# Benchtop reagent dispenser for microplates

**Who and why**
- Assay laboratories add tiny doses of several reagents to 384-well plates. Pipetting by hand is slow, and tips that touch the wells carry liquid over.
- We need a small dispensing robot, run from a computer, that works without touching the plate.

**What it must do**
- Smallest dose 0.15 µl or less; up to 5 µl per well; each dose within ±10%.
- Land within 0.5 mm of a well's centre.
- Use six reagents in one run, unattended, without carry-over.
- Wash itself with two liquids.
- Come within 8 mm of the plate's top, and clear it by 40 mm for loading.
- Hold the plate against fixed stops; release with one hand, 6 N or less.

**What it must fit**
- Plates 127.76 x 85.48 mm (±0.25), 14.35 high, wells at 4.5 mm.
- Six 50 ml tubes (30.5 mm holes, over 36 mm apart); vials 13 x 60 mm; 200 µl pipette tips.
- 24 V adapter with a 5.5 x 2.1 barrel plug, and USB-B, both at the rear.

**Limits**
- 400 mm wide, 250 deep and 280 high, with everything at the ends of its travel.
- 5.5 kg, so one person can carry it.
- Coming down on a hand or lid, it presses with 15 N at most. Nothing falls when power fails.
- Wiped with 70% ethanol; flushed with water, ethanol or dilute bleach. Drips must not reach the electronics.

**Business**
- 300 a year, plus about ten replacement sets of wetted parts for each.
- A premium instrument: cost counts, but after dosing and cleanliness.
- We are a precision machine shop. Costly moulds are only for parts needed by the thousand. Fitters assemble with hand tools.

## Design

**What the numbers ask for**

The dose is the hard part: 0.15 µl is a cube about half a millimetre wide, and it must leave the nozzle as a free drop. The forces are small. The worst are a hand under the descending head, a stalled lift, and the pull when the dosing parts are changed. Six reagents without carry-over mean that everything a reagent wets must be changeable by the machine itself.

**Metering beside the nozzle**

A syringe pump in the housing would need a hose to the nozzle. At 1 mm bore and 300 mm length it holds 0.24 ml, over a thousand small doses, to be flushed at each change. A timed valve at the nozzle avoids that, but its dose follows pressure and viscosity.

I put the pump into a small exchangeable chip. A 0.2 mm silicone membrane lies between two moulded layers. Air pushes it into a dish, and vacuum draws it flat against a stop, so both ends of the stroke are rigid. The dishes are spherical caps, 2.3 mm wide by 0.25 deep and 1.4 by 0.15. They hold 0.53 and 0.12 µl, so ten large strokes give 5.3 µl. A membrane valve stands on each side, and the orifice is 0.15 mm. Raised rims 1.95 high in a 1.6 mm pocket are squeezed 18% and seal each cell.

A pipette tip stands in a silicone socket on the chip, or the user's own hose brings reagent from a tube. The air supply stays dry and belongs to the machine.

**Moving the chip over plate and docks**

The six chip places lie on both sides of the plate, 240 mm apart. A gantry with that travel needs a beam of about 280 mm with a 40 mm carriage. It fits the width, but it lies across the plate where hands load it. A simple jointed arm would carry its second motor, 205 g, at the elbow, or need a belt to it.

A five-bar linkage keeps both motors off the arm, side by side behind the plate. Upper arms of 64 mm and forearms of 84 mm reach 148 mm; the farthest dock is 144.6 mm from its far shoulder. The left forearm carries the head. Pins in arc slots end the swing.

**A lift that cannot press hard**

Raising only the chip would put a drive on the arm's end, so the whole arm rises on a miniature ball rail. The stroke is 40 mm. The nozzle comes to 6.1 mm above the plate and rises to 46.1.

A belt would let the lift fall without power. A screw of 2 mm lead has a slope of 2/(π x 7) = 0.09, below a friction of about 0.15, so it locks itself. The lift only rests on the nut. If it meets a hand, the nut goes on alone, until a switch stops the motor, and leaves about 1 kg, or 10 N. Two long screws keep the nut from turning.

**Changing chips without a gripper**

Three magnet pairs hold the chip to the head; two pins, in a hole and a slot, locate it. A gripper would add a drive to the arm. Instead the head slides the chip's flange under a dock's liner, which overlaps it by up to 1.2 mm each side, sets it down and then rises. A ring under the tail drops 0.8 mm into a seat, so the chip cannot slide out. For six reagents, five chips wait and one works.

**Holding the plate**

Two pins behind the plate and one at its left are the stops. One lever pushes the opposite corner through two pins. A fixed pivot would let one pin bear first, so the pivot floats in a slot square to the spring. The spring gives 0.73 N/mm x 11 mm = 8 N, and each pin pushes with 8 x 28.9/47.9 = 4.8 N. Fully open, the spring pulls 10.7 N, which is under 5 N at the handle.

**Air and liquids kept apart**

Two pumps feed a pressure and a vacuum gallery in one manifold, and four valves switch the chip's hoses between them. A hose holds about 0.4 ml, so a swing of 95 kPa moves a 50 ml reservoir by 95 x 0.4/50 = 0.8 kPa.

Two stems with silicone seats flush the nozzle from vials of cleaner and rinse. A rim 8 mm high guards the lift's opening, and its troughs catch a parked nozzle's drips. A tray under the clamp's slots and the wash joints drains below the base.

**Materials and making**

Base and deck are 8 mm aluminium 6061, milled, polished and nickel-plated against bleach. A steel base would add 276 cm³ x 5.15 g/cm³ = 1.4 kg and break the mass limit. Most structural parts are milled too, with round inside corners and related bores cut in one set-up. Panels, shroud and brackets are laser-cut sheet. The corner posts are one extrusion, 1,200 a year, with grooves for the panels. Pins are turned stainless.

The chip earns its moulds at 4,800 a year or more: 300 x 10 replacements and 300 x 6 in new machines. Its COC layers have 1° of draft, cored walls and an ultrasonic weld rib with a groove for the melt. The membrane is liquid silicone from a closed tool, because flash would change its thickness.

Motors, rail, bearings, pumps, valves, sensors, the switch, sockets, fittings and reservoirs are bought.

**Order of assembly**

Board, manifold, pumps and lift motor go on the open base. The lift is built on the bench with its column and set on the nut. Then come tray, posts, panels and the deck with its pins and lever. Towers and docks follow, then the arm and the vials. Dowels put column, deck and docks back in place after service. Hand tools and an arbor press do for all but the chip's ultrasonic weld and the clinched standoffs, so suppliers must deliver these joined.

**Check against the brief**

- Size: met. 350 mm wide of 400; about 220 deep of 250, with lever open and elbows rearmost; 245 high of 280, raised with a tip.
- Mass: met, 4.5 kg of 5.5.
- Smallest dose and range: met by the dishes' volumes, 0.12 µl for 0.15 and 5.3 for 5. Free drops are to be tested.
- Dose within ±10%: to be tested. A membrane error of 0.005 mm over the small dish's 1.54 mm² is 0.008 µl, about 7%, so every chip is checked by weight.
- Aim within 0.5 mm: to be tested. One encoder count, 0.088°, is 0.22 mm at 145 mm.
- Six reagents: met for places and reach. A tip holds 200 µl, which is 40 wells at 5 µl; more needs a hose, whose guides aren't in the model yet and must be drawn, and changing chips with hoses on them is to be tested. So is carry-over, since all chips share the two wash seats.
- Washing with two liquids: provided; the result is to be tested.
- Height over the plate: met, 6.1 mm for at most 8 and 46.1 for at least 40.
- Plate stops and release: met, under 5 N of 6.
- Plates, tubes, vials, tips and plugs: met: the nest leaves 0.7 mm for a plate's 0.25, tube holes of 30.5 mm are 36.3 or more apart, vial holes are 13.4, and a tip's 0.9 mm point seals in a 0.55 mm bore; the board's two sockets end 2.9 mm inside the rear face, and openings of 13 x 14 mm and 11 mm across let the plugs' grips in.
- Pressing down: met, about 10 N of 15. Left to run on by more than 31 mm of the 40 mm stroke, the nut would draw its screws out of their holes, and the lift would drop that far once the hand is pulled away. So a plunger switch in the lift floor feels the nut. It is set to open when they part by 0.5 mm and breaks the left arm motor's angle signal, without which the controller stops the lift. Upward the motor would stall only at an estimated 80 N with 0.4 A, which would hurt a finger between arm and dock. The controller therefore limits it to 0.225 A: it stalls at about 80 x 0.225/0.4 = 45 N, which leaves 35 for a finger and is twice what it takes to raise the lift (15 with friction) and pull the head off a docked chip (7); that pull is to be tested. The brief's 15 N covers only coming down, so the buyer must say whether 35 upward will do.
- Power failure: met; the screw (slope 0.09, friction 0.15) holds the lift, and magnets the chip.
- Wiping and flushing: materials chosen for it; long exposure to bleach is to be tested.
- Drips: to be tested with the tray and rim fitted. The wash hoses' 2.6 mm holes in the deck lie outside both and must first be sealed round the 2 mm hoses.
- Cost: not costed; it must be before release. Polished, plated milling is the price of few tools.

Two further trade-offs remain. The clamp lever stands 6 mm out of the deck's front, and taller ware, over about 30 mm, must come out before a wash.

design.py (build123d, millimetres) builds the pieces and their assembly, and ends with product, the parts list, where each made piece names the folder of its shop programs. Its other words: bodies: what moves as one, the first standing still; joins: how the copies of a body hold; joints: a tree, each at 0 in the pose drawn; after: joints that move first; holds_by: the pair that keeps a setting, or hand, or load; stops: copies that meet at the end of a range; loops: pins that close a linkage; couples: gears, screws, belts and cables; springs: their two ends; order: each copy with the way it comes from, and how far; show: about six seconds of the product at work; comes_out: pulls right out; bends: pressed aside as the other moves; yearly: how many are made in a year; spec: the ratings, loads, sizes and flows of such a product; harnesses: wires and cables with their ends, holds and runs, cut to length. Part 1 of 3:

FILE: design.py
"""Benchtop microplate reagent dispenser: a five-bar arm on a lift carries a diaphragm chip over a fixed plate."""
from math import acos, asin, atan2, cos, degrees, dist, radians, sin, tan

from build123d import *


UP, DOWN, LEFT, RIGHT, FRONT, REAR = (0, 0, 1), (0, 0, -1), (-1, 0, 0), (1, 0, 0), (0, -1, 0), (0, 1, 0)
STANDING, HANGING = (Align.CENTER, Align.CENTER, Align.MIN), (Align.CENTER, Align.CENTER, Align.MAX)
SIDES = (-1, 1)
PITCH = {1.6: 0.35, 2: 0.4, 2.5: 0.45, 3: 0.5, 4: 0.7, 5: 0.8, 10: 1}
CORE = {1.6: 1.25, 2: 1.6, 2.5: 2.05, 3: 2.5, 4: 3.3, 5: 4.2, 10: 9}
CLEAR = {1.6: 1.8, 2: 2.4, 2.5: 2.9, 3: 3.4, 4: 4.5, 5: 5.5}
CAP_HEAD = {1.6: (3, 1.5), 2: (3.8, 1.5), 3: (5.5, 2.5), 4: (7, 3)}  # across, key
BUTTON_HEAD = {2.5: (4.7, 1.4, 1.5), 3: (5.7, 1.65, 2), 4: (7.6, 2.2, 2.5), 5: (9.5, 2.75, 3)}  # across, high, key
SUNK_HEAD = 2.24  # times the thread
BEVEL = 0.6  # on polished edges
TIGHT = {3: 0.02, 5: 0.025}  # press fits of turned pins in H7 seats
REAM_END = 0.3  # a pin driven home seats on the end of the reaming, so far above its hole's floor
DOWEL, DOWEL_PRESS, DOWEL_SLIP = (3, 8), (2.98, 4 + REAM_END), (3.02, 5)  # ISO 2338, and its holes


def polar(centre, radius, angle):
    return centre[0] + radius * cos(radians(angle)), centre[1] + radius * sin(radians(angle))


def bearing_to(start, end):
    return degrees(atan2(end[1] - start[1], end[0] - start[0]))


def local(frame, x, y):
    """A point given in a frame (x, y, angle)."""
    return polar(polar(frame, x, frame[2]), y, frame[2] + 90)


def length_of(steps):
    return sum(length for _, length in steps)


def mirrored(half, back, ends, feet=None):
    """The corners of a U, or with feet of a hat."""
    right = [(half, back), (half, ends)] + [(feet, ends)] * bool(feet)
    return [(-x, y) for x, y in reversed(right)] + right


# Housing
WIDTH, DEPTH, CORNER = 170, 206, 25
FOOT_H, SLAB, WALL_H = 3, 8, 106
BASE_TOP = FOOT_H + SLAB
DECK_UNDER = BASE_TOP + WALL_H
DECK_TOP = DECK_UNDER + SLAB
ARC_X, ARC_Y = WIDTH / 2 - CORNER, DEPTH / 2 - CORNER
POST_WALL, POST_BOSS, BOSS_D = 3, (16.5, -10), 9
POST_SCREWS = [(sx * (ARC_X + POST_BOSS[0]), sy * (ARC_Y + POST_BOSS[1])) for sy in SIDES for sx in SIDES]
PANEL_T, LIP, GROOVE, GROOVE_DEEP = 1.5, 1.2, 1.9, 3
PANEL_IN = LIP + (GROOVE + PANEL_T) / 2  # from the housing's side to a panel's inner face
FOAM, FOAM_GAP = (3, 1), 0.7  # a strip under each panel presses it up against the deck
PANEL_Z, PANEL_H, PANEL_LAP = BASE_TOP + FOAM_GAP, WALL_H - FOAM_GAP, GROOVE_DEEP - 0.3
STRIP_W, STRIP_T = 20, 0.8
NAMEPLATE, NAMEPLATE_Z = (114, 10, 0.8), 110
FEET = [(sx * 62, sy * 86) for sx in SIDES for sy in SIDES]

# Nest, for an SBS plate with 384 wells
SBS_L, SBS_W, SBS_H, SBS_FLANGE, WELL_PITCH, WELL_DEEP, NEST_Y = 127.76, 85.48, 14.35, 2.41, 4.5, 11.5, -45
PIN_D, GUIDE_PLAY, GUIDE_BACK = 5, 0.7, 0.3
PIN_X, PIN_Y = (SBS_L + PIN_D) / 2, (SBS_W + PIN_D) / 2
DATUM_PINS = [(side * 54, NEST_Y + PIN_Y) for side in SIDES]  # behind the plate's corners
NEST_PINS = [(-PIN_X, -18),  # the third datum; the others only guide the plate in
             (-PIN_X - GUIDE_BACK, -70), (-4, NEST_Y + PIN_Y + GUIDE_BACK), (-50, NEST_Y - PIN_Y - GUIDE_PLAY), (PIN_X + GUIDE_PLAY, -22)]
CLAMP_PINS = [(53, NEST_Y - PIN_Y), (PIN_X, -80)]
NEST_PIN_H, CLAMP_PIN_H, PIN_SEAT = 14, 8, 6
LEVER_CENTRE, LEVER_R, LEVER_W, LEVER_T, LEVER_ARC = (80, -100), 47, 4, 3, (84, 188.5)
LEVER_PIVOT, LEVER_HOOK = polar(LEVER_CENTRE, LEVER_R, 97), polar(LEVER_CENTRE, LEVER_R, 135)
LEVER_RANGE, LEVER_Z = (-1.5, 7), DECK_TOP - LEVER_T - 0.6
JOURNAL = (3.95, 4.7)  # of the pivot and the spring's anchor, whose collars keep the lever down
PIVOT_SLOT = (4.9, 4.1)  # the lever floats in it until both its pins bear on the plate
HOOK_R, HOOK_ANGLE = dist(LEVER_PIVOT, LEVER_HOOK), bearing_to(LEVER_PIVOT, LEVER_HOOK)
SPRING_D, SPRING_WIRE, SPRING_COILS, SPRING_FREE, SPRING_L, SPRING_Z = 5.5, 0.7, 26, 27, 38, 112.4
SPRING_ANGLE = 135  # square to the pivot's slot, so that both pins push alike
DECK_HOOK = polar(LEVER_HOOK, SPRING_L + 2, SPRING_ANGLE)

# Lift
STROKE = (-14, 26)
LIFT_W, LIFT_FRONT, LIFT_REAR, LIFT_R, LIFT_TOP, LIFT_T = 72, 15, 96, 10, 160, 6
LIFT_UNDER, LIFT_FLOOR = LIFT_TOP - LIFT_T, 80
OPENING_W, OPENING_Y = 75, 8
CURB_W, CURB_FRONT, CURB_INSIDE, CURB_H, CURB_SCREWS = 94, 3.5, 14.6, 8, [(side * 42.5, 50) for side in SIDES]  # the rim round the opening
TROUGH, TROUGHS = (31, 6, 6), [(side * 21.4, 10.6) for side in SIDES]  # they take a parked nozzle's drips
SLIDE_Y, SHROUD_T = 16, 1.2
SHROUD_W, SHROUD_REAR, SHROUD_R = LIFT_W - 1, LIFT_REAR - 0.5, LIFT_R - 0.5
SHROUD_SCREWS, FLOOR_MID = (73.5, 81), LIFT_FLOOR + LIFT_T / 2
SLIDE_SCREWS, FLOOR_SCREWS = (-31, 31), (-16, 16)
RAIL_L, RAIL_TOP, RAIL_PITCH, RAIL_H, CARRIAGE_H, CARRIAGE_Z = 100, 145, 20, 6.5, 10, 96  # miniature rail 9
RAIL_HOLES = [RAIL_TOP - 7.5 - RAIL_PITCH * k for k in range(5)]
CARRIAGE_HOLES = [(sx * 7.5, CARRIAGE_Z + sz * 8) for sx in SIDES for sz in SIDES]
COLUMN_W, COLUMN_T, COLUMN_H, COLUMN_SCREWS = 30, 12, WALL_H - 0.5, (-5, 5)
COLUMN_Y = SLIDE_Y - CARRIAGE_H - COLUMN_T / 2
COLUMN_DOWELS = [(side * 11.5, COLUMN_Y) for side in SIDES]  # into base and deck: they locate the arm to the nest
SCREW_Y, LEAD, NUT_CIRCLE, NEMA17, NEMA11 = 73, 2, 16, 31, 23  # Tr8 x 2 and the motors' bolt squares
NUT_PINS = [(side * NUT_CIRCLE / 2, SCREW_Y) for side in SIDES]
NUT_SWITCH = (7, SCREW_Y + 7)  # in the lift floor, over the nut's flange
BRIDGE_T, BRIDGE_H, BRIDGE_SPAN, BRIDGE_FOOT, BRIDGE_W = 2, 38, 50, 14, 42
BRIDGE_SCREWS = [(sx * 34.5, SCREW_Y + sy * 12) for sx in SIDES for sy in SIDES]
MOTOR_FACE = BASE_TOP + BRIDGE_H - BRIDGE_T
FORK_X, FORK_Y, FORK_HOLES, FLAG_Z = 20, SLIDE_Y + LIFT_T / 2, (-11, 11), 32
POST_AT = (0, 64)
HOSE_HOLE, FLOOR_EDGE = (18, 62), 63

# Arm
SHOULDER_X, SHOULDER_Y, UPPER, FORE, WRIST = 15.5, 38, 64, 84, (0.5, 8)
SHOULDERS = {side: (side * SHOULDER_X, SHOULDER_Y) for side in SIDES}
HUB_R, HUB_L, HUB_Z, ARM_T = 6.5, 8, 162, 6
SHAFT_L, SET_SCREWS = 20, (165.5, 170.5)  # a hub stands on its shaft's end, and two screws bear on the flat
LEFT_TOP, RIGHT_TOP, FORE_TOP, BLACK_TOP = 182, 191, 174.5, 183.5
ELBOW_R, ELBOW_H, SPIGOT_H, RACE_W = 7, 9, 2.5, 4
RACES = {-1: (5, 7.6, 13), 1: (4, 5.6, 9)}  # bore, inner ring, outside: bearings 695 in the left forearm, 684 in the right
RACE_SEAT = {-1: 12.99, 1: 8.95}  # tighter in acetal
FORE_W, FORE_T, FORE_WEB, FORE_HOLES = 15.6, 6, 2.5, (18, 34, 50)
EYE_Z, BLACK_W, BLACK_THIN = 175.5, 11, 36
BULGE, BULGE_HOLES = 19, [(20, -7, 6), (31, -10, 8), (43, -9, 8), (53, -5, 5)]
STOP_R, STOP_SLOT = 8, 5
SWING = {-1: (114, 319), 1: (-164, 74)}  # hard stops, just beyond the ways into the docks, the wash seats and the waste vial
ELBOW_RANGE = {-1: (-130, 2), 1: (-6, 135)}  # over plate, docks and wash; the loop and the shoulders' stops bound the elbows
SWING_BEND = 84  # of the other elbow, while a shoulder goes from stop to stop


def linkage(side, wrist):
    """The directions of one upper arm and its forearm for a place of the wrist, and their elbow."""
    shoulder = SHOULDERS[side]
    reach = dist(shoulder, wrist)
    upper = bearing_to(shoulder, wrist) + side * degrees(acos((UPPER ** 2 + reach ** 2 - FORE ** 2) / (2 * UPPER * reach)))
    elbow = polar(shoulder, UPPER, upper)
    return upper % 360 if side < 0 else (upper + 180) % 360 - 180, bearing_to(elbow, wrist), elbow


LEFT_ANGLE, LEFT_FORE, LEFT_ELBOW = linkage(-1, WRIST)
RIGHT_ANGLE, RIGHT_FORE, RIGHT_ELBOW = linkage(1, WRIST)

# Chip and head, about the wrist; x runs along the left forearm
CHIP_Z, CHIP_R, CHIP_L, LIQUID_T, AIR_T, DRAFT = 162, 8, 26, 1.5, 3, 1
FLANGE = [(0, 9.5), (-16, 9.2), (-19.5, CHIP_R)]  # half widths; it reaches behind the middle of the magnets' pull
TAIL_R = 6  # lets a chip pass its neighbour in the next dock
HEAD_Z = CHIP_Z + LIQUID_T + AIR_T
CELL_X, CELL_PITCH = -14, 3.4
CELLS = [(CELL_X, (k - 1.5) * CELL_PITCH) for k in range(4)]  # inlet valve, large and small diaphragm, outlet valve
DIAPHRAGMS = [(CELLS[1], 2.3, 0.25), (CELLS[2], 1.4, 0.15)]  # place, width and depth of the dishes that meter 0.5 and 0.1 ul
VALVE_WELL, WEIR, CHANNEL, CHANNEL_DEEP = (2.4, 1.4), 0.5, 0.3, 0.5
PAD_X, PAD_L, PAD_W, PAD_T, RIM_TOP, RIM_W, MEMBRANE, POCKET = -11, 12, 13.2, 1, 1.95, 0.55, 0.2, 1.6
INLET, NOZZLE, NOZZLE_L = (-8, CELLS[0][1]), (-7, 0), 2.5
ORIFICE, NOZZLE_BORE, NOZZLE_FACE = 0.15, 0.6, 0.9  # 0.1 ul leave at over 2 m/s
WELD_IN, DIRECTOR, FLASH_TRAP = 0.6, (0.4, 0.3), (0.6, 0.15)  # the rib melts into the groove until the layers' faces meet
CORED_HOLES, CORED_SLOT = [(-1.9, side * 4.8) for side in SIDES], (5, 0)  # they keep the walls even
CATCH_X, CATCH, CATCH_SEAT, CATCH_RAMP = -20, (7, 0.8), (8, 1), 15  # a ring under the tail drops into the dock's floor
MAGNETS, HEAD_PINS = [(0, 0), (-21, -3.6), (-21, 3.6)], [(2, -5), (2, 5)]  # three pairs pull 8.5 N against the seals' 2
MAGNET, MAGNET_SEAT, MAGNET_SKIN = (5, 2), (5.2, 2.1), 0.8
HEAD_PIN_SEAT, HEAD_PIN_IN, HEAD_PIN_OUT = 2.02, 4, 2  # with room for retaining compound
PEGS, PEG = [(-23.7, 0), (3, -4.5)], (2, 0.8)  # they locate the layers for welding
BLOCK_FRONT, BLOCK_T, BLOCK_SCREWS, PORT_Z = -5.6, 5.5, [(-9, 0.6), (-9, 5.3)], 3.6
STUB_D, STUB_WALL, STUB_SEAT, STUB_L = 1.2, 0.2, 1.25, 8
SEAL_SEAT, SEAL_L = (2.5, 2.4), 2.9
SOCKET_D, SOCKET_BORE, SOCKET_SEAT, SOCKET_H, TIP_L = 6, (0.55, 1), 2.4, 7, 49  # takes the point of a tip 200
BARB = [(2.6, 1.3), (3, 1.7)]  # neck and crest under a socket
BARB_H = length_of(BARB)

# Docks: each lies along the left forearm as it stands there
DOCKS = {side: [(*nose, linkage(-1, nose)[1]) for nose in noses] for side, noses in
         {-1: [(-83.5, -43), (-106, -26.5), (-123.5, -2), (-128, 30)], 1: [(108.5, -25), (112, 3)]}.items()}
DOCK_R, DOCK_L, DOCK_MOUTH = 13, 25, {-1: 11.5, 1: 12.4}
BAYS = {-1: [(0, 8.3), (-16, 8.3), (-50, 9.5)], 1: [(0, 8.3), (-6, 9), (-16, 8.5), (-50, 14.3)]}  # half widths: the chip swings as it leaves
RECESSES = {-1: [(0, 9.8), (-50, 10.4)], 1: [(0, 10), (-50, 12)]}
FOREARM_ROOM = [(-9, 13.1), (-9, 14), (-30, 14), (-30, 6.5), (-19.5, 7.5), (-16.5, 10.8)]  # cut off the first dock
FLOOR_Z, FLOOR_T, RECESS, LINER_T, CAP_T, HOLDER_T = 168, 8.5, 3.1, 6.5, 2, 5
CAP_SCREWS = {-1: [(-94.5, -31), (-114, -13.5), (-124, 17)], 1: [(101, -10.7), (108, -10.7)]}
TOWER_SCREWS = {-1: [local(DOCKS[-1][1], -4, 6), local(DOCKS[-1][1], -20, 7.2)],
                1: [local(DOCKS[1][0], -13, 6), local(DOCKS[1][1], -15, 6)]}
TOWER_DOWELS = {-1: [(-89, -29), (-101.5, 1)], 1: [(89, 8), (100, -29.5)]}  # at both ends
HOLDER_SCREWS = {-1: [local(DOCKS[-1][k], 3, -5.5) for k in (1, 3)], 1: [local(DOCKS[1][0], 3, -5.5), local(DOCKS[1][1], 3, 5.5)]}
EAR_W, EAR_FRONT, EAR_REAR, LEFT_TOWER_REAR, EAR_SINK = 20, -33, 12, 5, 6
RING_D, RING_R, RING_CENTRE, RING_ARC, RING_ANGLES = 30.5, 20, (-79, 9), 84, [167 + 26 * k for k in range(4)]  # tube 50 holes
RINGS = {-1: [polar(RING_CENTRE, RING_ARC, angle) for angle in reversed(RING_ANGLES)], 1: [(141, -22), (145.5, 14)]}

# Wash
VIAL_D, VIAL_L, VIAL_RIM, VIAL_HOLE, VIAL_EAR, VIAL_EAR_T = 13, 60, 1.2, 13.4, 10, 3
VIALS, WASTE = [(side * 99, 71) for side in SIDES], (99, 25)
WASH_HOLES, WASH_STEMS = [(side * 73, 86) for side in SIDES], [(68, 6), (68, 18)]
VIAL_CAP_H, DIP_L = 6, 64

# Drip tray, under the clamp's slots and the wash joints and over the board
TRAY = [(45, 92), (45, -48), (40, -60), (40, -77), (71, -77), (71, -62), (81, -62), (81, 62), (71, 62), (71, 92)]
TRAY_Z, TRAY_H, TRAY_FLOOR, TRAY_WALL = 97, 10, 3.5, 1.5
DRAINS, PIPE_D, PIPE_WALL, PIPE_SEAT, PIPE_Z = [(74, side * 35) for side in SIDES], 8, 1, (8.1, 2.5), FOOT_H - 1
PIPE_L = TRAY_Z + PIPE_SEAT[1] - PIPE_Z

# Air and electronics
MANIFOLD_AT, MANIFOLD_W, MANIFOLD_H, MANIFOLD_FRONT, MANIFOLD_REAR = (-56, 28), 34, 26, -85, 32
GALLERY_X, GALLERY_Z, GALLERY_L, OUTLET_Z = 8.5, 15, 108, 4.5
GALLERIES = [(side * GALLERY_X, GALLERY_Z) for side in SIDES]
TANK, TANKS = (32, 72), [(-GALLERY_X, -42), (GALLERY_X, -72)]  # 50 ml each: a valve's stroke moves pressure or vacuum by 1 kPa
VALVES, VALVE_PORT, VALVE_SCREW, VALVE_H = [(k - 1.5) * 11 for k in range(4)], 5.5, 12, 12
MANIFOLD_SCREWS = (-58, 25)
PUMP_D, PUMP_L, PUMP_X, PUMP_YS, CLIP_T, CLIP_TAB = 27, 50, 14, (-82, -38), 2, 21
VACUUM_PORT, SUPPLY_BARB, SMALL_BARB = PUMP_YS[1] - MANIFOLD_AT[1], (3, 10), (1.3, 6)
BOARD, BOARD_X, BOARD_REAR, BOARD_Z = (150, 78, 1.6), 59, 99.5, 18
BOARD_HOLES = [(u, v) for u in (12, 145) for v in (5, 73)]
STANDOFF, BRACKET_T, BRACKET_SCREWS = 6, 2, [(55, -25), (55, 65)]
BRACKET_X = BOARD_X + STANDOFF
USB_V, JACK_V = 50, 24  # the sockets' places up the board

# What holds wires and hoses
HOSE_D, BUNDLE, CLIP_AXIS, CLIP_EYE, CLIP_FOOT = 1.8, 4.4, 3, 5.1, 1.6
MOUNT_H, MOUNT_FLOOR, MOUNT_THREAD = 5, 1.5, (2.5, 5.2)
BASE_MOUNTS, DECK_MOUNTS, COLUMN_MOUNT_Z, FLOOR_MOUNT_X = [(-21.5, -12), (31, 0)], [(-68, 52), (-20, -16), (72, 54)], 70, 26
UPPER_CLIP, FORE_CLIP = (25.5, -8), (-45, 0.8)

# The board's plugs and their nets
COILS = {axis: [f"{axis}_{end}" for end in ("A1", "A2", "B1", "B2")] for axis in ("LEFT", "RIGHT", "LIFT")}
PLUGS = {"J3": ("PH", [net for axis in ("LEFT", "RIGHT") for net in (*COILS[axis], "+5V", f"{axis}_ANGLE", "GND")]),
         "J4": ("XH", COILS["LIFT"]), "J5": ("PH", ["+5V", "HOME", "GND"]), "J6": ("PH", [net for k in range(1, 5) for net in ("+24V", f"V{k}")]),
         "J7": ("PH", ["+5V", "PRESSURE", "GND", "+5V", "VACUUM", "GND"]), "J8": ("PH", ["+24V", "PUMP1", "+24V", "PUMP2"])}

# Middle lines of the bent sheets
SHROUD_LINE = mirrored((SHROUD_W - SHROUD_T) / 2, SHROUD_REAR - SHROUD_T / 2, SLIDE_Y + LIFT_T + 0.2)
BRIDGE_LINE = mirrored((BRIDGE_SPAN - BRIDGE_T) / 2, BRIDGE_H - BRIDGE_T / 2, BRIDGE_T / 2, BRIDGE_SPAN / 2 + BRIDGE_FOOT)
BRACKET_LINE = [(50, BRACKET_T / 2), (BRACKET_X + BRACKET_T / 2, BRACKET_T / 2), (BRACKET_X + BRACKET_T / 2, TRAY_Z - BASE_TOP)]

# Turned pieces: (diameter, length) from the head to the tip
NEST_PIN = [(PIN_D + TIGHT[PIN_D], PIN_SEAT + NEST_PIN_H)]
CLAMP_PIN = [(PIN_D + TIGHT[PIN_D], LEVER_T + CLAMP_PIN_H)]
DATUM_PIN = [(PIN_D + TIGHT[PIN_D], PIN_SEAT + CLAMP_PIN_H)]
HEAD_PIN = [(2, HEAD_PIN_IN + HEAD_PIN_OUT)]
PIN_NOSE, HEAD_NOSE, BARB_NOSE = (4, 1.6), (1.2, 0.8), (1.4, 2.2)  # a nose's length, and the flat at its end
LEVER_PIN = [(8, 1), JOURNAL, (3 + TIGHT[3], LEVER_T)]
ANCHOR = [(3, 2), (1.6, 1.6), (3, 2.5), *LEVER_PIN]  # the spring's hook lies in the groove
ELBOW_PINS = {-1: [(7.5, 3), (4.99, 15.2), (3.1, 1.3), (4, 4.2)], 1: [(5.6, 3), (3.99, 15.4), (2.3, 1.1), (3, 3)]}
WRIST_PIN = [(5.6, 4), (3.99, 5.5), (2.3, 1.1), (3, 3.8)]
HOSE_POST = [(8, 6.5), (5, 25.5), (3.1, 1.3), (4, 4.2)]
WASH_STEM = [(7, 1), (5 + TIGHT[5], SLAB), (4.5, 24), *BARB]
STEM_Z, STEM_BORE = DECK_UNDER - WASH_STEM[0][1], 1.6
SEAT_Z = STEM_Z + length_of(WASH_STEM) - BARB_H
KEY, KEY_DEEP, TURN_CHAMFER = 2.5, 2, 0.3


def facing(way, points, level=None):
    """Places on a face that looks that way; the level completes points that are given in the face."""
    axis = [abs(part) for part in way].index(1)
    spots = [point if level is None else (*point[:axis], level, *point[axis:]) for point in points]
    return [Plane(spot, x_dir=REAR if axis == 0 else RIGHT, z_dir=way).location for spot in spots]


def bore(d, depth):
    Cylinder(d / 2, depth, align=HANGING, mode=Mode.SUBTRACT)


def tapped(d, depth):
    bore(d, depth)
    bore(CORE[d], depth + 3 * PITCH[d])


def cored(d, depth):
    """A moulded hole, so wide at its floor."""
    Cone(d / 2, d / 2 + depth * tan(radians(DRAFT)), depth, align=HANGING, mode=Mode.SUBTRACT)


def countersunk(d, depth):
    bore(CLEAR[d], depth)
    Cone(CLEAR[d] / 2, SUNK_HEAD * d / 2, (SUNK_HEAD * d - CLEAR[d]) / 2, align=HANGING, mode=Mode.SUBTRACT)


def stop_slot(centre, radius, start, end, width, pin):
    """An arc slot whose ends a pin meets at these angles."""
    short = 2 * degrees(asin((width - pin) / 4 / radius))
    with BuildLine(mode=Mode.PRIVATE) as path:
        CenterArc(centre, radius, start + short, end - start - 2 * short)
    SlotArc(path.edge(), width)


def blend(inside, outside=0):
    """Rounds the corners of the sketch in work."""
    offset(amount=inside)
    offset(amount=-inside - outside)
    if outside:
        offset(amount=outside)


def bevel(part, *levels):
    for level in levels:
        chamfer(part.faces().filter_by(Plane.XY).group_by(Axis.Z)[level].sort_by(SortBy.AREA)[-1].outer_wire().edges(), BEVEL)


# Housing

def make_base():
    with BuildPart() as base:
        with BuildSketch():
            RectangleRounded(WIDTH, DEPTH, CORNER)
        extrude(amount=SLAB)
        bevel(base, 0, -1)
        with Locations(facing(DOWN, BASE_BOLTS, 0)):
            bore(CLEAR[4], SLAB)
            bore(8, 4.5)
        for d, points in (*BASE_TAPS.items(), (PIPE_SEAT[0], DRAINS)):
            with Locations(facing(UP, points, SLAB)):
                bore(d, SLAB)
        with Locations(facing(UP, COLUMN_DOWELS, SLAB)):
            bore(*DOWEL_SLIP)
    return base.part


BASE_BOLTS = POST_SCREWS + [(x, COLUMN_Y) for x in COLUMN_SCREWS] + [(MANIFOLD_AT[0], MANIFOLD_AT[1] + y) for y in MANIFOLD_SCREWS]
CLIP_SCREWS, FORK_SCREWS = [(PUMP_X, y + CLIP_TAB) for y in PUMP_YS], [(FORK_X, FORK_Y + y) for y in FORK_HOLES]
BASE_TAPS = {MOUNT_THREAD[0]: BASE_MOUNTS, 3: BRIDGE_SCREWS + FORK_SCREWS + BRACKET_SCREWS, 5: CLIP_SCREWS}


def make_corner_post():
    with BuildPart() as post:
        with BuildSketch():
            Circle(CORNER)
            Circle(CORNER - POST_WALL, mode=Mode.SUBTRACT)
            with Locations((CORNER - 4.6, 0), (0, CORNER - 4.6)):  # jaws of the panel grooves
                Rectangle(4.6, 4.6, align=Align.MIN)
            with Locations((CORNER / 2, CORNER / 2)):
                Rectangle(CORNER, CORNER, mode=Mode.INTERSECT)
            Circle(CORNER, mode=Mode.INTERSECT)
            with Locations((CORNER - LIP - GROOVE / 2, GROOVE_DEEP / 2)):
                Rectangle(GROOVE, GROOVE_DEEP, mode=Mode.SUBTRACT)
            with Locations((GROOVE_DEEP / 2, CORNER - LIP - GROOVE / 2)):
                Rectangle(GROOVE_DEEP, GROOVE, mode=Mode.SUBTRACT)
            with Locations((CORNER - LIP - GROOVE - 3, POST_BOSS[1])):
                Rectangle(3, 4.6 - POST_BOSS[1], align=Align.MIN)
            with Locations(POST_BOSS):
                Circle(BOSS_D / 2)
        extrude(amount=WALL_H / 2, both=True)
        with Locations(facing(UP, [POST_BOSS], WALL_H / 2) + facing(DOWN, [POST_BOSS], -WALL_H / 2)):
            tapped(4, 14)
    return post.part


def make_panel(span):
    with BuildPart() as panel:
        Box(2 * (span + PANEL_LAP), PANEL_H, PANEL_T, align=(Align.CENTER, Align.MIN, Align.MIN))
    return panel.part


def make_front_panel():
    return make_panel(ARC_X)


def make_side_panel():
    return make_panel(ARC_Y)


def socket_holes():
    with BuildSketch() as holes:
        with Locations((-51.5, BOARD_Z - PANEL_Z + USB_V)):
            RectangleRounded(13, 14, 1)  # USB-B
        with Locations((-51, BOARD_Z - PANEL_Z + JACK_V)):
            Circle(5.5)  # barrel plug 5.5 x 2.1
    return holes.sketch


def make_rear_panel():
    with BuildPart() as panel:
        add(make_panel(ARC_X))
        with BuildSketch():
            add(socket_holes())
            with Locations((20, 25)), GridLocations(1, 7, 1, 4):
                SlotOverall(44, 3)  # vents
        extrude(amount=PANEL_T, mode=Mode.SUBTRACT)
    return panel.part


def make_socket_strip():
    with BuildPart() as strip:
        with BuildSketch():
            with Locations((0.2 - ARC_X, 0)):
                Rectangle(STRIP_W, PANEL_H, align=Align.MIN)
            add(socket_holes(), mode=Mode.SUBTRACT)
        extrude(amount=STRIP_T)
    return strip.part


def make_nameplate():
    with BuildPart() as plate:
        with BuildSketch():
            RectangleRounded(*NAMEPLATE[:2], 1.5)
        extrude(amount=NAMEPLATE[2])
    return plate.part


def lever_outline(grow=0):
    with BuildSketch() as outline:
        with BuildLine(mode=Mode.PRIVATE) as bow:
            CenterArc(LEVER_CENTRE, LEVER_R, LEVER_ARC[0], LEVER_ARC[1] - LEVER_ARC[0])
        SlotArc(bow.edge(), LEVER_W + 2 * grow)
        with Locations(LEVER_PIVOT):
            Circle(4.5 + grow)
        for pin in CLAMP_PINS:
            SlotCenterPoint((Vector(LEVER_HOOK) + Vector(pin)) / 2, pin, 9 + 2 * grow)
    return outline.sketch


def make_deck():
    with BuildPart() as deck:
        with BuildSketch():
            RectangleRounded(WIDTH, DEPTH, CORNER)
            with Locations((0, (EAR_FRONT + EAR_REAR) / 2)):
                RectangleRounded(WIDTH + 2 * EAR_W, EAR_REAR - EAR_FRONT, 3)
            SlotCenterPoint((0, VIALS[1][1]), VIALS[1], 2 * VIAL_EAR)
            with Locations((0, OPENING_Y + DEPTH / 2)):
                RectangleRounded(OPENING_W, DEPTH, 6, mode=Mode.SUBTRACT)
            blend(3.5, 2)
        extrude(amount=SLAB)
        bevel(deck, -1)
        with BuildSketch():  # the vials' ears are thin
            with Locations(VIALS):
                Rectangle(5 * VIAL_EAR, 4 * VIAL_EAR)
            RectangleRounded(WIDTH, DEPTH, CORNER, mode=Mode.SUBTRACT)
        extrude(amount=SLAB - VIAL_EAR_T, mode=Mode.SUBTRACT)
        with BuildSketch(Plane.XY.offset(SLAB)):  # the clamp lever's bed
            for angle in (LEVER_RANGE[0], sum(LEVER_RANGE) / 2, LEVER_RANGE[1]):
                add(lever_outline(1).rotate(Axis((*LEVER_PIVOT, 0), UP), angle))
            blend(1.5)
        extrude(amount=LEVER_Z - DECK_TOP, mode=Mode.SUBTRACT)
        with BuildSketch():
            stop_slot(LEVER_PIVOT, HOOK_R, *(HOOK_ANGLE + end for end in LEVER_RANGE), 5.2, JOURNAL[0])
            with Locations(LEVER_PIVOT):
                SlotOverall(*PIVOT_SLOT, rotation=SPRING_ANGLE - 90)
        extrude(amount=SLAB, mode=Mode.SUBTRACT)
        for d, points in ((VIAL_HOLE, VIALS), (CLEAR[4], POST_SCREWS[:2] + TOWER_SCREWS[-1] + TOWER_SCREWS[1]),
                          (5, WASH_STEMS), (3, [DECK_HOOK]), (2.6, WASH_HOLES), (2.5, CURB_SCREWS)):
            with Locations(facing(UP, points, SLAB)):
                bore(d, SLAB)
        with Locations(facing(UP, NEST_PINS + DATUM_PINS, SLAB)):
            bore(PIN_D, PIN_SEAT + REAM_END)
        with Locations(facing(UP, TOWER_DOWELS[-1] + TOWER_DOWELS[1], SLAB) + facing(DOWN, COLUMN_DOWELS, 0)):
            bore(*DOWEL_SLIP)
        with Locations(facing(DOWN, DECK_MOUNTS, 0)):
            tapped(*MOUNT_THREAD)
        with Locations(facing(UP, POST_SCREWS[2:], SLAB)):
            countersunk(4, SLAB)
        with Locations(facing(DOWN, TOWER_SCREWS[-1] + TOWER_SCREWS[1], 0)):
            bore(8, EAR_SINK)
        with Locations(facing(DOWN, [DECK_HOOK], 0)):
            bore(4.5, LEVER_Z - DECK_UNDER)
    return deck.part


def make_deck_rim():
    """Keeps spills out of the lift's opening, and roofs the slot in front of the lift."""
    with BuildPart() as rim:
        with BuildSketch():
            with Locations((0, (CURB_FRONT + DEPTH / 2 - 1) / 2)):
                RectangleRounded(CURB_W, DEPTH / 2 - 1 - CURB_FRONT, 6)
            with Locations((0, CURB_INSIDE + DEPTH / 2)):
                RectangleRounded(OPENING_W, DEPTH, 1.6, mode=Mode.SUBTRACT)
            with Locations((0, SLIDE_Y)):
                RectangleRounded(10.2, 2 * RAIL_H + 3, 1.6, mode=Mode.SUBTRACT)  # the rail passes
        extrude(amount=CURB_H)
        with BuildSketch(Plane.XY.offset(CURB_H)), Locations(TROUGHS):
            RectangleRounded(*TROUGH[:2], 1.6)
            Rectangle(4, CURB_INSIDE, align=(Align.CENTER, Align.MAX))  # a spout onto the deck
        extrude(amount=-TROUGH[2], mode=Mode.SUBTRACT)
        with Locations(facing(UP, CURB_SCREWS, CURB_H)):
            countersunk(2.5, CURB_H)
    return rim.part


def make_drip_tray():
    with BuildPart() as tray:
        with BuildSketch() as plan:
            Polygon(*TRAY, align=None)
            fillet(plan.vertices(), 4.8)
        extrude(amount=TRAY_H)
        with BuildSketch(Plane.XY.offset(TRAY_FLOOR)):
            offset(plan.sketch, -TRAY_WALL)
        extrude(amount=TRAY_H, mode=Mode.SUBTRACT)
        with Locations(facing(DOWN, DRAINS, 0)):
            bore(*PIPE_SEAT)
            bore(PIPE_D - 2 * PIPE_WALL, TRAY_FLOOR)
    return tray.part


def make_drain_pipe():
    return tube(PIPE_D, PIPE_D - 2 * PIPE_WALL, PIPE_L)


def make_clamp_lever():
    with BuildPart() as lever:
        extrude(lever_outline(), LEVER_T)
        for d, points in ((PIN_D, CLAMP_PINS), (3, [LEVER_PIVOT, LEVER_HOOK])):
            with Locations(facing(UP, points, LEVER_T)):
                bore(d, LEVER_T)
    return lever.part


# Turned pieces

def turned(steps, key=False):
    with BuildPart() as pin:
        level = 0
        for d, length in steps:
            with Locations((0, 0, level)):
                Cylinder(d / 2, length, align=STANDING)
            level += length
        rims = pin.edges().filter_by(GeomType.CIRCLE).group_by(Axis.Z)
        chamfer(rims[0] + rims[-1], TURN_CHAMFER)
        if key:
            with BuildSketch():
                RegularPolygon(KEY / 2, 6, major_radius=False)
            extrude(amount=KEY_DEEP, mode=Mode.SUBTRACT)
            with Locations(facing(DOWN, [(0, 0, 0)])):
                bore(KEY, KEY_DEEP + 0.3)
    return pin.part


def domed(steps, nose, edge=TURN_CHAMFER):
    (d, last), (long, flat), length = steps[-1], nose, length_of(steps)
    with BuildPart() as pin:
        add(rod(*steps[:-1], (d, last - long)))
        with BuildSketch(Plane.XZ):
            with BuildLine():
                Polyline((flat / 2, length), (0, length), (0, length - long), (d / 2, length - long))
                TangentArc((d / 2, length - long), (flat / 2, length), tangent=(0, 1))
            make_face()
        revolve()
        if edge:
            chamfer(pin.edges().sort_by(Axis.Z)[0], edge)
    return pin.part


def make_nest_pin():
    return domed(NEST_PIN, PIN_NOSE)


def make_datum_pin():
    return domed(DATUM_PIN, PIN_NOSE)


def make_clamp_pin():
    return domed(CLAMP_PIN, PIN_NOSE)


def make_head_pin():
    return domed(HEAD_PIN, HEAD_NOSE)


def make_lever_pin():
    return turned(LEVER_PIN)


def make_spring_anchor():
    return turned(ANCHOR)


def make_elbow_pin(side):
    return turned(ELBOW_PINS[side], key=True)


def make_wrist_pin():
    return turned(WRIST_PIN, key=True)


def make_hose_post():
    return turned(HOSE_POST, key=True)


def make_wash_stem():
    with BuildPart() as stem:
        add(domed(WASH_STEM, BARB_NOSE))
        Hole(STEM_BORE / 2)
        with Locations(facing(DOWN, [(0, 0, 0)])):
            tapped(3, 4)
    return stem.part


def tube(outside, inside, length):
    with BuildPart() as ring:
        Cylinder(outside / 2, length, align=STANDING)
        Hole(inside / 2)
    return ring.part


def make_stub():
    return tube(STUB_D, STUB_D - 2 * STUB_WALL, STUB_L)


def make_dip_tube():
    return tube(STUB_D, STUB_D - 2 * STUB_WALL, DIP_L)


def make_clamp_spring():
    return tube(SPRING_D, SPRING_D - 2 * SPRING_WIRE, SPRING_L)


# Towers, docks and tube holders

def make_tower(side):
    height, rear = FLOOR_Z - DECK_TOP, EAR_REAR if side > 0 else LEFT_TOWER_REAR
    with BuildPart() as tower:
        with BuildSketch(), Locations((side * (WIDTH + EAR_W) / 2, (EAR_FRONT + rear) / 2)):
            RectangleRounded(EAR_W, rear - EAR_FRONT, 3)
        column = extrude(amount=height)
        if side > 0:  # the buttress under the tube holder
            with BuildSketch(Plane.XY.offset(10)):
                add(column.faces().sort_by(Axis.Z)[-1].moved(Pos(Z=-height)))
                with Locations((107, -10.5)):
                    RectangleRounded(34, 27, 10)
                blend(9.5)
            extrude(amount=height - 10 - HOLDER_T - 0.5)
        with Locations(facing(UP, TOWER_SCREWS[side], height)):
            bore(CLEAR[4], height)
        with Locations(facing(UP, TOWER_DOWELS[side], height) + facing(DOWN, TOWER_DOWELS[side], 0)):
            bore(*DOWEL_PRESS)
    return tower.part


def make_left_tower():
    return make_tower(-1)


def make_right_tower():
    return make_tower(1)


def bullet(widths):
    """Round about the origin, and with these half widths behind it."""
    with BuildSketch() as shape:
        with BuildLine():
            CenterArc((0, 0), widths[0][1], -90, 180)
            Polyline(*widths, *[(x, -y) for x, y in reversed(widths)])
        make_face()
    return shape.sketch


def bays(side, widths, mode=Mode.ADD):
    for x, y, angle in DOCKS[side]:
        add(Pos(x, y) * Rot(Z=angle) * bullet(widths), mode=mode)


def round_tips(sketch, radius):
    """Blunts the walls where they run out between two docks."""
    for corner in sketch.vertices():
        ways = [(edge.center() - corner.center()).normalized() for edge in sketch.edges().filter_by(GeomType.LINE) if edge.distance_to(corner) < 1e-6]
        if len(ways) == 2 and ways[0].get_angle(ways[1]) < 40:
            fillet(sketch.vertices().sort_by_distance(corner.center())[0], radius)


def dock_outline(side):
    with BuildSketch() as outline:
        bays(side, [(0, DOCK_R), (-DOCK_L, DOCK_MOUTH[side])])
        for one, other in zip(DOCKS[side], DOCKS[side][1:]):
            with BuildLine():
                Polyline(one[:2], other[:2], *[local(dock, -DOCK_L, -side * DOCK_MOUTH[side]) for dock in (other, one)], close=True)
            make_face()
        blend(3.5)
        if side < 0:
            Polygon(*[local(DOCKS[side][0], *corner) for corner in FOREARM_ROOM], align=None, mode=Mode.SUBTRACT)
    return outline.sketch


def dock_wall(side):
    with BuildSketch() as wall:
        add(dock_outline(side))
        bays(side, BAYS[side], Mode.SUBTRACT)
        round_tips(wall, 0.75)
    return wall.sketch


def make_dock_floor(side):
    with BuildPart() as floor:
        with BuildSketch():
            add(dock_outline(side))
            if side > 0:
                SlotCenterPoint(Vector(WASTE) - (0, 7), WASTE, 2 * VIAL_EAR)
                blend(3.5)
        extrude(amount=FLOOR_T)
        with BuildSketch(Plane.XY.offset(FLOOR_T)) as recess:  # the chip's flange slides in here, under the liner
            bays(side, RECESSES[side])
            round_tips(recess, 0.75)
        extrude(amount=-RECESS, mode=Mode.SUBTRACT)
        with BuildSketch():  # ways for the nozzles
            for dock in DOCKS[side]:
                SlotCenterPoint(local(dock, NOZZLE[0] - 15, 0), local(dock, NOZZLE[0], 0), 5)
        extrude(amount=FLOOR_T, mode=Mode.SUBTRACT)
        with Locations(facing(UP, [local(dock, CATCH_X, 0) for dock in DOCKS[side]], FLOOR_T - RECESS)):
            bore(*CATCH_SEAT)
        with Locations(facing(DOWN, [dock[:2] for dock in DOCKS[side]], 0)):  # a magnet draws the chip home and down
            bore(MAGNET_SEAT[0], FLOOR_T - RECESS - MAGNET_SKIN)
        for d, points in ((4, TOWER_SCREWS[side] + HOLDER_SCREWS[side]), (2, CAP_SCREWS[side]), (DOWEL_SLIP[0], TOWER_DOWELS[side]),
                          *[(VIAL_HOLE, [WASTE])] * (side > 0)):
            with Locations(facing(UP, points, FLOOR_T)):
                bore(d, FLOOR_T)
    return floor.part


def make_dock_liner(side):
    with BuildPart() as liner:
        extrude(dock_wall(side), LINER_T, dir=UP)
        with Locations(facing(UP, CAP_SCREWS[side], LINER_T)):
            bore(2.05, LINER_T)  # a close fit: the screws locate it
    return liner.part


def make_dock_cap(side):
    with BuildPart() as cap:
        extrude(dock_wall(side), CAP_T, dir=UP)
        with Locations(facing(UP, CAP_SCREWS[side], CAP_T)):
            countersunk(2, CAP_T)
    return cap.part


def make_tube_holder(side):
    rings = RINGS[side]
    with BuildPart() as holder:
        with BuildSketch():
            if side < 0:
                with BuildLine(mode=Mode.PRIVATE) as path:
                    CenterArc(RING_CENTRE, RING_ARC, RING_ANGLES[0], RING_ANGLES[-1] - RING_ANGLES[0])
            else:
                with BuildLine(mode=Mode.PRIVATE) as path:
                    SagittaArc(*rings, -2.5)
            SlotArc(path.edge(), 2 * RING_R)
            for ring, screw in zip((rings[0], rings[-1]), HOLDER_SCREWS[side]):
                SlotCenterPoint((Vector(ring) + Vector(screw)) / 2, screw, 10)
            blend(6)
        extrude(amount=HOLDER_T)
        with Locations(facing(UP, rings, HOLDER_T)):
            bore(RING_D, HOLDER_T)
        chamfer(holder.edges().group_by(Axis.Z)[-1], BEVEL)
        with Locations(facing(UP, HOLDER_SCREWS[side], HOLDER_T)):
            bore(CLEAR[4], HOLDER_T)
    return holder.part


def make_vial_cap():
    with BuildPart() as cap:
        Cylinder(7.5, VIAL_CAP_H, align=STANDING)
        fillet(cap.edges().sort_by(Axis.Z)[-1], 1)
        Cylinder(5.7, 4, align=HANGING)  # a plug, 0.4 over the vial's bore
        with Locations((0, 0, VIAL_CAP_H - 3)):
            bore(8, VIAL_CAP_H + 1)
        Hole(STUB_D / 2 - 0.2)
        with Locations((2.7, 0)):
            Hole(0.65)  # vent
    return cap.part


# Lift

def make_column():
    with BuildPart() as column:
        Box(COLUMN_W, COLUMN_T, COLUMN_H, align=STANDING)
        with Locations(facing(FRONT, [(x, z - BASE_TOP) for x, z in CARRIAGE_HOLES], -COLUMN_T / 2)):
            bore(CLEAR[3], COLUMN_T)
            bore(6, COLUMN_T - 7.5)
        with Locations(facing(DOWN, [(x, 0) for x in COLUMN_SCREWS], 0)):
            tapped(4, 10)
        dowels = [(x, 0) for x, _ in COLUMN_DOWELS]
        with Locations(facing(DOWN, dowels, 0) + facing(UP, dowels, COLUMN_H)):
            bore(*DOWEL_PRESS)
        with Locations(facing(FRONT, [(0, COLUMN_MOUNT_Z - BASE_TOP)], -COLUMN_T / 2)):
            tapped(*MOUNT_THREAD)
    return column.part


def make_motor_bridge():
    with BuildPart() as bridge:
        with BuildSketch(Plane.XZ):
            with BuildLine():
                FilletPolyline(*BRIDGE_LINE, radius=1.5 * BRIDGE_T)
            trace(line_width=BRIDGE_T)
        extrude(amount=BRIDGE_W / 2, both=True)
        Hole(11.1)
        with Locations([(x, y - SCREW_Y) for x, y in BRIDGE_SCREWS] + list(GridLocations(NEMA17, NEMA17, 2, 2).local_locations)):
            Hole(CLEAR[3] / 2)
    return bridge.part


def make_lift_slide():
    """The lift's front wall. Its tail ends the stroke on the base, its wings under the deck."""
    wing, tail = DECK_UNDER - STROKE[1], BASE_TOP - STROKE[0]
    with BuildPart() as slide:
        with BuildSketch(Plane.XZ):
            for left, right, low, high in ((-LIFT_W / 2, LIFT_W / 2, LIFT_FLOOR, LIFT_UNDER), (-44, 44, LIFT_FLOOR, wing),
                                           (-10, FORK_X + 4, FLAG_Z, LIFT_FLOOR), (-10, 10, tail, FLAG_Z)):
                with Locations((left, low)):
                    Rectangle(right - left, high - low, align=Align.MIN)
            with Locations([(side * (LIFT_W / 2 + 1.75), wing) for side in SIDES]):  # reliefs beside the stop faces
                Circle(1.75, mode=Mode.SUBTRACT)
        extrude(amount=-LIFT_T)
        with Locations(facing(FRONT, [(0, z) for z in RAIL_HOLES], 0)):
            bore(3, LIFT_T)
        with Locations(facing(FRONT, [(x, FLOOR_MID + 1) for x in FLOOR_SCREWS], 0)):
            bore(CLEAR[3], LIFT_T)
        with Locations(facing(UP, [(x, LIFT_T / 2) for x in SLIDE_SCREWS], LIFT_UNDER)):
            tapped(3, 8)
    return slide.part


def make_lift_plate():
    with BuildPart() as plate:
        with BuildSketch() as plan:
            with Locations((0, (LIFT_FRONT + LIFT_REAR) / 2)):
                Rectangle(LIFT_W, LIFT_REAR - LIFT_FRONT)
            fillet(plan.vertices().group_by(Axis.Y)[-1], LIFT_R)
            fillet(plan.vertices().group_by(Axis.Y)[0], 1)
        extrude(amount=LIFT_T)
        bevel(plate, -1)
        with BuildSketch(Plane.XY.offset(LIFT_T)):
            for side in SIDES:
                stop_slot(SHOULDERS[side], STOP_R, *SWING[side], STOP_SLOT, 3)
        extrude(amount=-2.5, mode=Mode.SUBTRACT)
        with Locations(facing(DOWN, SHOULDERS.values(), 0)):  # NEMA 11
            bore(22.1, 2.2)
            bore(7, LIFT_T)
            with GridLocations(NEMA11, NEMA11, 2, 2):
                bore(CLEAR[2.5], LIFT_T)
        for d, points in ((CLEAR[3], [(x, SLIDE_Y + LIFT_T / 2) for x in SLIDE_SCREWS]), (4, [POST_AT]), (8, [HOSE_HOLE])):
            with Locations(facing(UP, points, LIFT_T)):
                bore(d, LIFT_T)
    return plate.part


def make_lift_floor():
    """It only rests on the lead nut, so the lift comes down on a hand or a lid with no more than its weight, 10 N."""
    half, front = SHROUD_W / 2 - SHROUD_T, SLIDE_Y + LIFT_T
    with BuildPart() as floor:
        with BuildSketch() as plan:
            Polygon((0, front), (21, front), (21, front + 7), (8, front + 7), (8, FLOOR_EDGE), (half, FLOOR_EDGE),
                    (half, 86), (0, 86), align=None)
            fillet(plan.vertices().filter_by_position(Axis.X, 7, 9), 4.5)
            mirror(about=Plane.YZ)
        extrude(amount=LIFT_T + 2)
        with Locations((0, SCREW_Y)):
            Hole(5.5)
        with Locations(NUT_SWITCH):
            Hole(2.5)
        with Locations(NUT_PINS):  # two long screws slide here and keep the nut from turning
            Hole(CLEAR[3] / 2)
        with Locations(facing(FRONT, [(side * FLOOR_MOUNT_X, LIFT_T / 2 + 1) for side in SIDES], FLOOR_EDGE)):
            tapped(*MOUNT_THREAD)
        with Locations(facing(FRONT, [(x, LIFT_T / 2 + 1) for x in FLOOR_SCREWS], front)):
            bore(3, 7)
        for side in SIDES:
            with Locations(facing((side, 0, 0), [(y, LIFT_T / 2 + 1) for y in SHROUD_SCREWS], side * half)):
                tapped(3, 6)
    return floor.part


def make_shroud():
    with BuildPart() as shroud:
        with BuildSketch():
            with BuildLine():
                FilletPolyline(*SHROUD_LINE, radius=SHROUD_R - SHROUD_T / 2)
            trace(line_width=SHROUD_T)
        extrude(amount=LIFT_UNDER - LIFT_FLOOR - 0.5)
        with Locations(facing(RIGHT, [(y, LIFT_T / 2 + 1) for y in SHROUD_SCREWS], 0)):
            Hole(CLEAR[3] / 2)
        with BuildSketch(Plane.XZ.offset(-SHROUD_REAR)), Locations((0, 68)):
            SlotOverall(34, 3)  # vent
        extrude(amount=SHROUD_T, mode=Mode.SUBTRACT)
    return shroud.part


# Arm

def make_upper_arm(side):
    height = (LEFT_TOP if side < 0 else RIGHT_TOP) - HUB_Z
    with BuildPart() as arm:
        with BuildSketch(Plane.XY.offset(height)):
            end = ELBOW_R if side < 0 else 5.5
            with BuildLine():
                if side < 0:  # bowed to the rear, and pierced
                    ThreePointArc(polar((0, 0), HUB_R, -120), (UPPER / 2 + 3, -BULGE), polar((UPPER, 0), end, -50))
                    ThreePointArc(polar((UPPER, 0), end, -50), (UPPER + end, 0), polar((UPPER, 0), end, 110))
                    ThreePointArc(polar((UPPER, 0), end, 110), (UPPER / 2 + 6, 2.5), (HUB_L, HUB_R))
                    Line((HUB_L, HUB_R), (0, HUB_R))
                    ThreePointArc((0, HUB_R), (-HUB_R, 0), polar((0, 0), HUB_R, -120))
                else:
                    Polyline((0, -HUB_R), (HUB_L, -HUB_R), (UPPER, -end))
                    ThreePointArc((UPPER, -end), (UPPER + end, 0), (UPPER, end))
                    Polyline((UPPER, end), (HUB_L, HUB_R), (0, HUB_R))
                    ThreePointArc((0, HUB_R), (-HUB_R, 0), (0, -HUB_R))
            make_face()
        extrude(amount=ARM_T, dir=DOWN)
        with BuildSketch():
            SlotCenterPoint((HUB_L / 2, 0), (HUB_L, 0), 2 * HUB_R)
        extrude(amount=height - ARM_T)
        with Locations((UPPER, 0, height - ARM_T)):
            Cylinder(RACES[side][1] / 2, SPIGOT_H, align=HANGING)  # bears on the inner rings
            Hole(RACES[side][0] / 2)
        for x, y, d in BULGE_HOLES * (side < 0):
            with Locations((x, y)):
                Hole(d / 2)
        with Locations(facing(DOWN, [(0, 0)], 0)):
            bore(5, LIFT_UNDER + SHAFT_L - HUB_Z)
        with Locations(facing(DOWN, [(STOP_R, 0)], 0)):
            bore(*DOWEL_PRESS)
        with Locations(facing(LEFT, [(0, z - HUB_Z) for z in SET_SCREWS], -HUB_R)):
            bore(3, HUB_R)
        if side < 0:
            with Locations(facing(DOWN, [UPPER_CLIP], height - ARM_T)), Locations((0, CLIP_EYE)):
                tapped(2, 3.2)
    return arm.part


def race_seat(side, x, z, count):
    """The bearings go in from below, against a lip."""
    with Locations(facing(DOWN, [(x, 0)], z)):
        bore(RACE_SEAT[side], count * RACE_W)
        bore(RACES[side][2] - 1.5, ELBOW_H)


def inlet_notch():
    """Open to the side, so that the head can leave a docked chip's socket and tip."""
    with BuildSketch(mode=Mode.PRIVATE) as notch:
        SlotCenterPoint(Vector(INLET) - (0, 3), INLET, SOCKET_D + 0.8)
    extrude(notch.sketch, ELBOW_H, both=True, mode=Mode.SUBTRACT)


def make_left_forearm():
    """Its top is z = 0 and the wrist its origin."""
    with BuildPart() as arm:
        with BuildSketch():
            SlotCenterPoint((-FORE / 2, 0), (0, 0), FORE_W)
        extrude(amount=-FORE_T)
        with Locations((-FORE, 0)):
            Cylinder(FORE_W / 2, ELBOW_H, align=HANGING)
        with BuildSketch():
            Circle(FORE_W / 2)
            with Locations((BLOCK_FRONT + 0.1, 0)):
                Rectangle(FORE_W, FORE_W, align=(Align.MIN, Align.CENTER), mode=Mode.INTERSECT)
        extrude(amount=HEAD_Z - FORE_TOP)
        Cylinder(RACES[1][1] / 2, EYE_Z - FORE_TOP, align=STANDING)
        with BuildSketch(Plane.XY.offset(-FORE_WEB)):  # the hoses' channel and room for the port block
            with Locations((-42, 0)):
                RectangleRounded(52, FORE_W - 2.6, 3.5)
            with Locations((BLOCK_FRONT + 0.1, 0)):
                Rectangle(CHIP_L + BLOCK_FRONT + 0.3, FORE_W, align=(Align.MAX, Align.CENTER))
            with Locations((-62, 7)):
                RectangleRounded(28, 20, 3.5)
        extrude(amount=-FORE_T, mode=Mode.SUBTRACT)
        race_seat(-1, -FORE, -ELBOW_H, 2)
        with Locations([(x - FORE, 0) for x in FORE_HOLES]):
            Hole(4.5)
        inlet_notch()
        with Locations(facing(UP, BLOCK_SCREWS, 0)):
            countersunk(2, FORE_WEB)
        with Locations((0, 0, EYE_Z - FORE_TOP)):
            bore(RACES[1][0], 2)
            bore(3, EYE_Z - HEAD_Z)
        with Locations(facing(DOWN, MAGNETS[:1], HEAD_Z - FORE_TOP)):
            bore(*MAGNET_SEAT)
        with Locations(facing(DOWN, HEAD_PINS, HEAD_Z - FORE_TOP)):
            bore(HEAD_PIN_SEAT, HEAD_PIN_IN + REAM_END)
        with Locations(facing(DOWN, [FORE_CLIP], -FORE_WEB)), Locations((0, CLIP_EYE)):
            bore(2, FORE_WEB)
    return arm.part


def make_right_forearm():
    """Thin near the wrist, where it passes over the left forearm and beside the tip in the next dock."""
    with BuildPart() as arm:
        with BuildSketch():
            SlotCenterPoint((-FORE / 2, 0), (0, 0), BLACK_W)
            with Locations((-FORE, 0), (0, 0)):
                Circle(ELBOW_R - 0.2)
            with Locations((-BLACK_THIN, 0)):
                Rectangle(BLACK_THIN - ELBOW_R, BLACK_W, align=Align.MIN, mode=Mode.SUBTRACT)
            blend(6, 1)
        extrude(amount=-ELBOW_H)
        eye = EYE_Z - BLACK_TOP
        with BuildSketch(Plane.XZ):
            Polygon((-BLACK_THIN, -ELBOW_H), (10, -ELBOW_H), (10, eye), (-14, eye), (-14, -4), (-BLACK_THIN, -4), align=None)
            with Locations((-9, eye + RACE_W + 1)):
                Rectangle(20, 5, align=Align.MIN)
        extrude(amount=ELBOW_R, both=True, mode=Mode.SUBTRACT)
        race_seat(1, -FORE, -ELBOW_H, 2)
        race_seat(1, 0, eye, 1)
    return arm.part

def make_port_block():
    with BuildPart() as block:
        with Locations((-CHIP_L, 0)):
            Box(CHIP_L + BLOCK_FRONT, FORE_W, BLOCK_T, align=(Align.MIN, Align.CENTER, Align.MIN))
        inlet_notch()
        with Locations(facing(DOWN, CELLS, 0)):
            bore(*SEAL_SEAT)
            bore(1, PORT_Z + 0.8)
        with Locations(facing(LEFT, [(y, PORT_Z) for _, y in CELLS], -CHIP_L)):
            bore(STUB_SEAT, STUB_L / 2)
            bore(1, CHIP_L + CELL_X)
        with Locations(facing(DOWN, MAGNETS[1:], 0)):
            bore(*MAGNET_SEAT)
        with Locations(BLOCK_SCREWS):
            Hole(1)
    return block.part


def make_port_seal():
    """Silicone of 30 Shore A. Its foot wedges in the port block, and the chip shortens its lip."""
    with BuildPart() as seal:
        Cylinder(SEAL_SEAT[0] / 2 + 0.15, 0.6, align=STANDING)
        Cone(1.25, 0.65, SEAL_L, align=STANDING)
        Hole(0.4)
    return seal.part


# Chip

def chip_outline(widths=((0, CHIP_R),)):
    with BuildSketch() as outline:
        add(bullet([*widths, (-CHIP_L, CHIP_R)]))
        fillet(outline.vertices().group_by(Axis.X)[0], TAIL_R)
    return outline.sketch


def weld_seam(width, depth, crest):
    """A ring under z = 0, just inside the chip's outline."""
    with BuildPart() as seam:
        with BuildSketch(Plane.XZ), Locations((CHIP_R - WELD_IN, 0)):
            Polygon((width / 2, 0), (-width / 2, 0), (-crest / 2, -depth), (crest / 2, -depth), align=None)
        sweep(path=chip_outline().wire().offset_2d(-WELD_IN))
    return seam.part


def wells(grow):
    with Locations(CELLS[0], CELLS[3]), Locations(((WEIR + CHANNEL) / 2, 0)):
        SlotOverall(VALVE_WELL[0] + 2 * grow, VALVE_WELL[1] + 2 * grow)
    for place, d, _ in DIAPHRAGMS:
        with Locations(place):
            Circle(d / 2 + 0.1 + grow)


def channels(grow):
    """From the inlet through both dishes to the nozzle, broken by a weir under each valve."""
    beyond = Vector(WEIR + CHANNEL, 0)
    for start, end in ((beyond + CELLS[0], INLET), (CELLS[0], CELLS[3]), (beyond + CELLS[3], NOZZLE)):
        SlotCenterPoint((Vector(start) + Vector(end)) / 2, end, CHANNEL + 2 * grow)
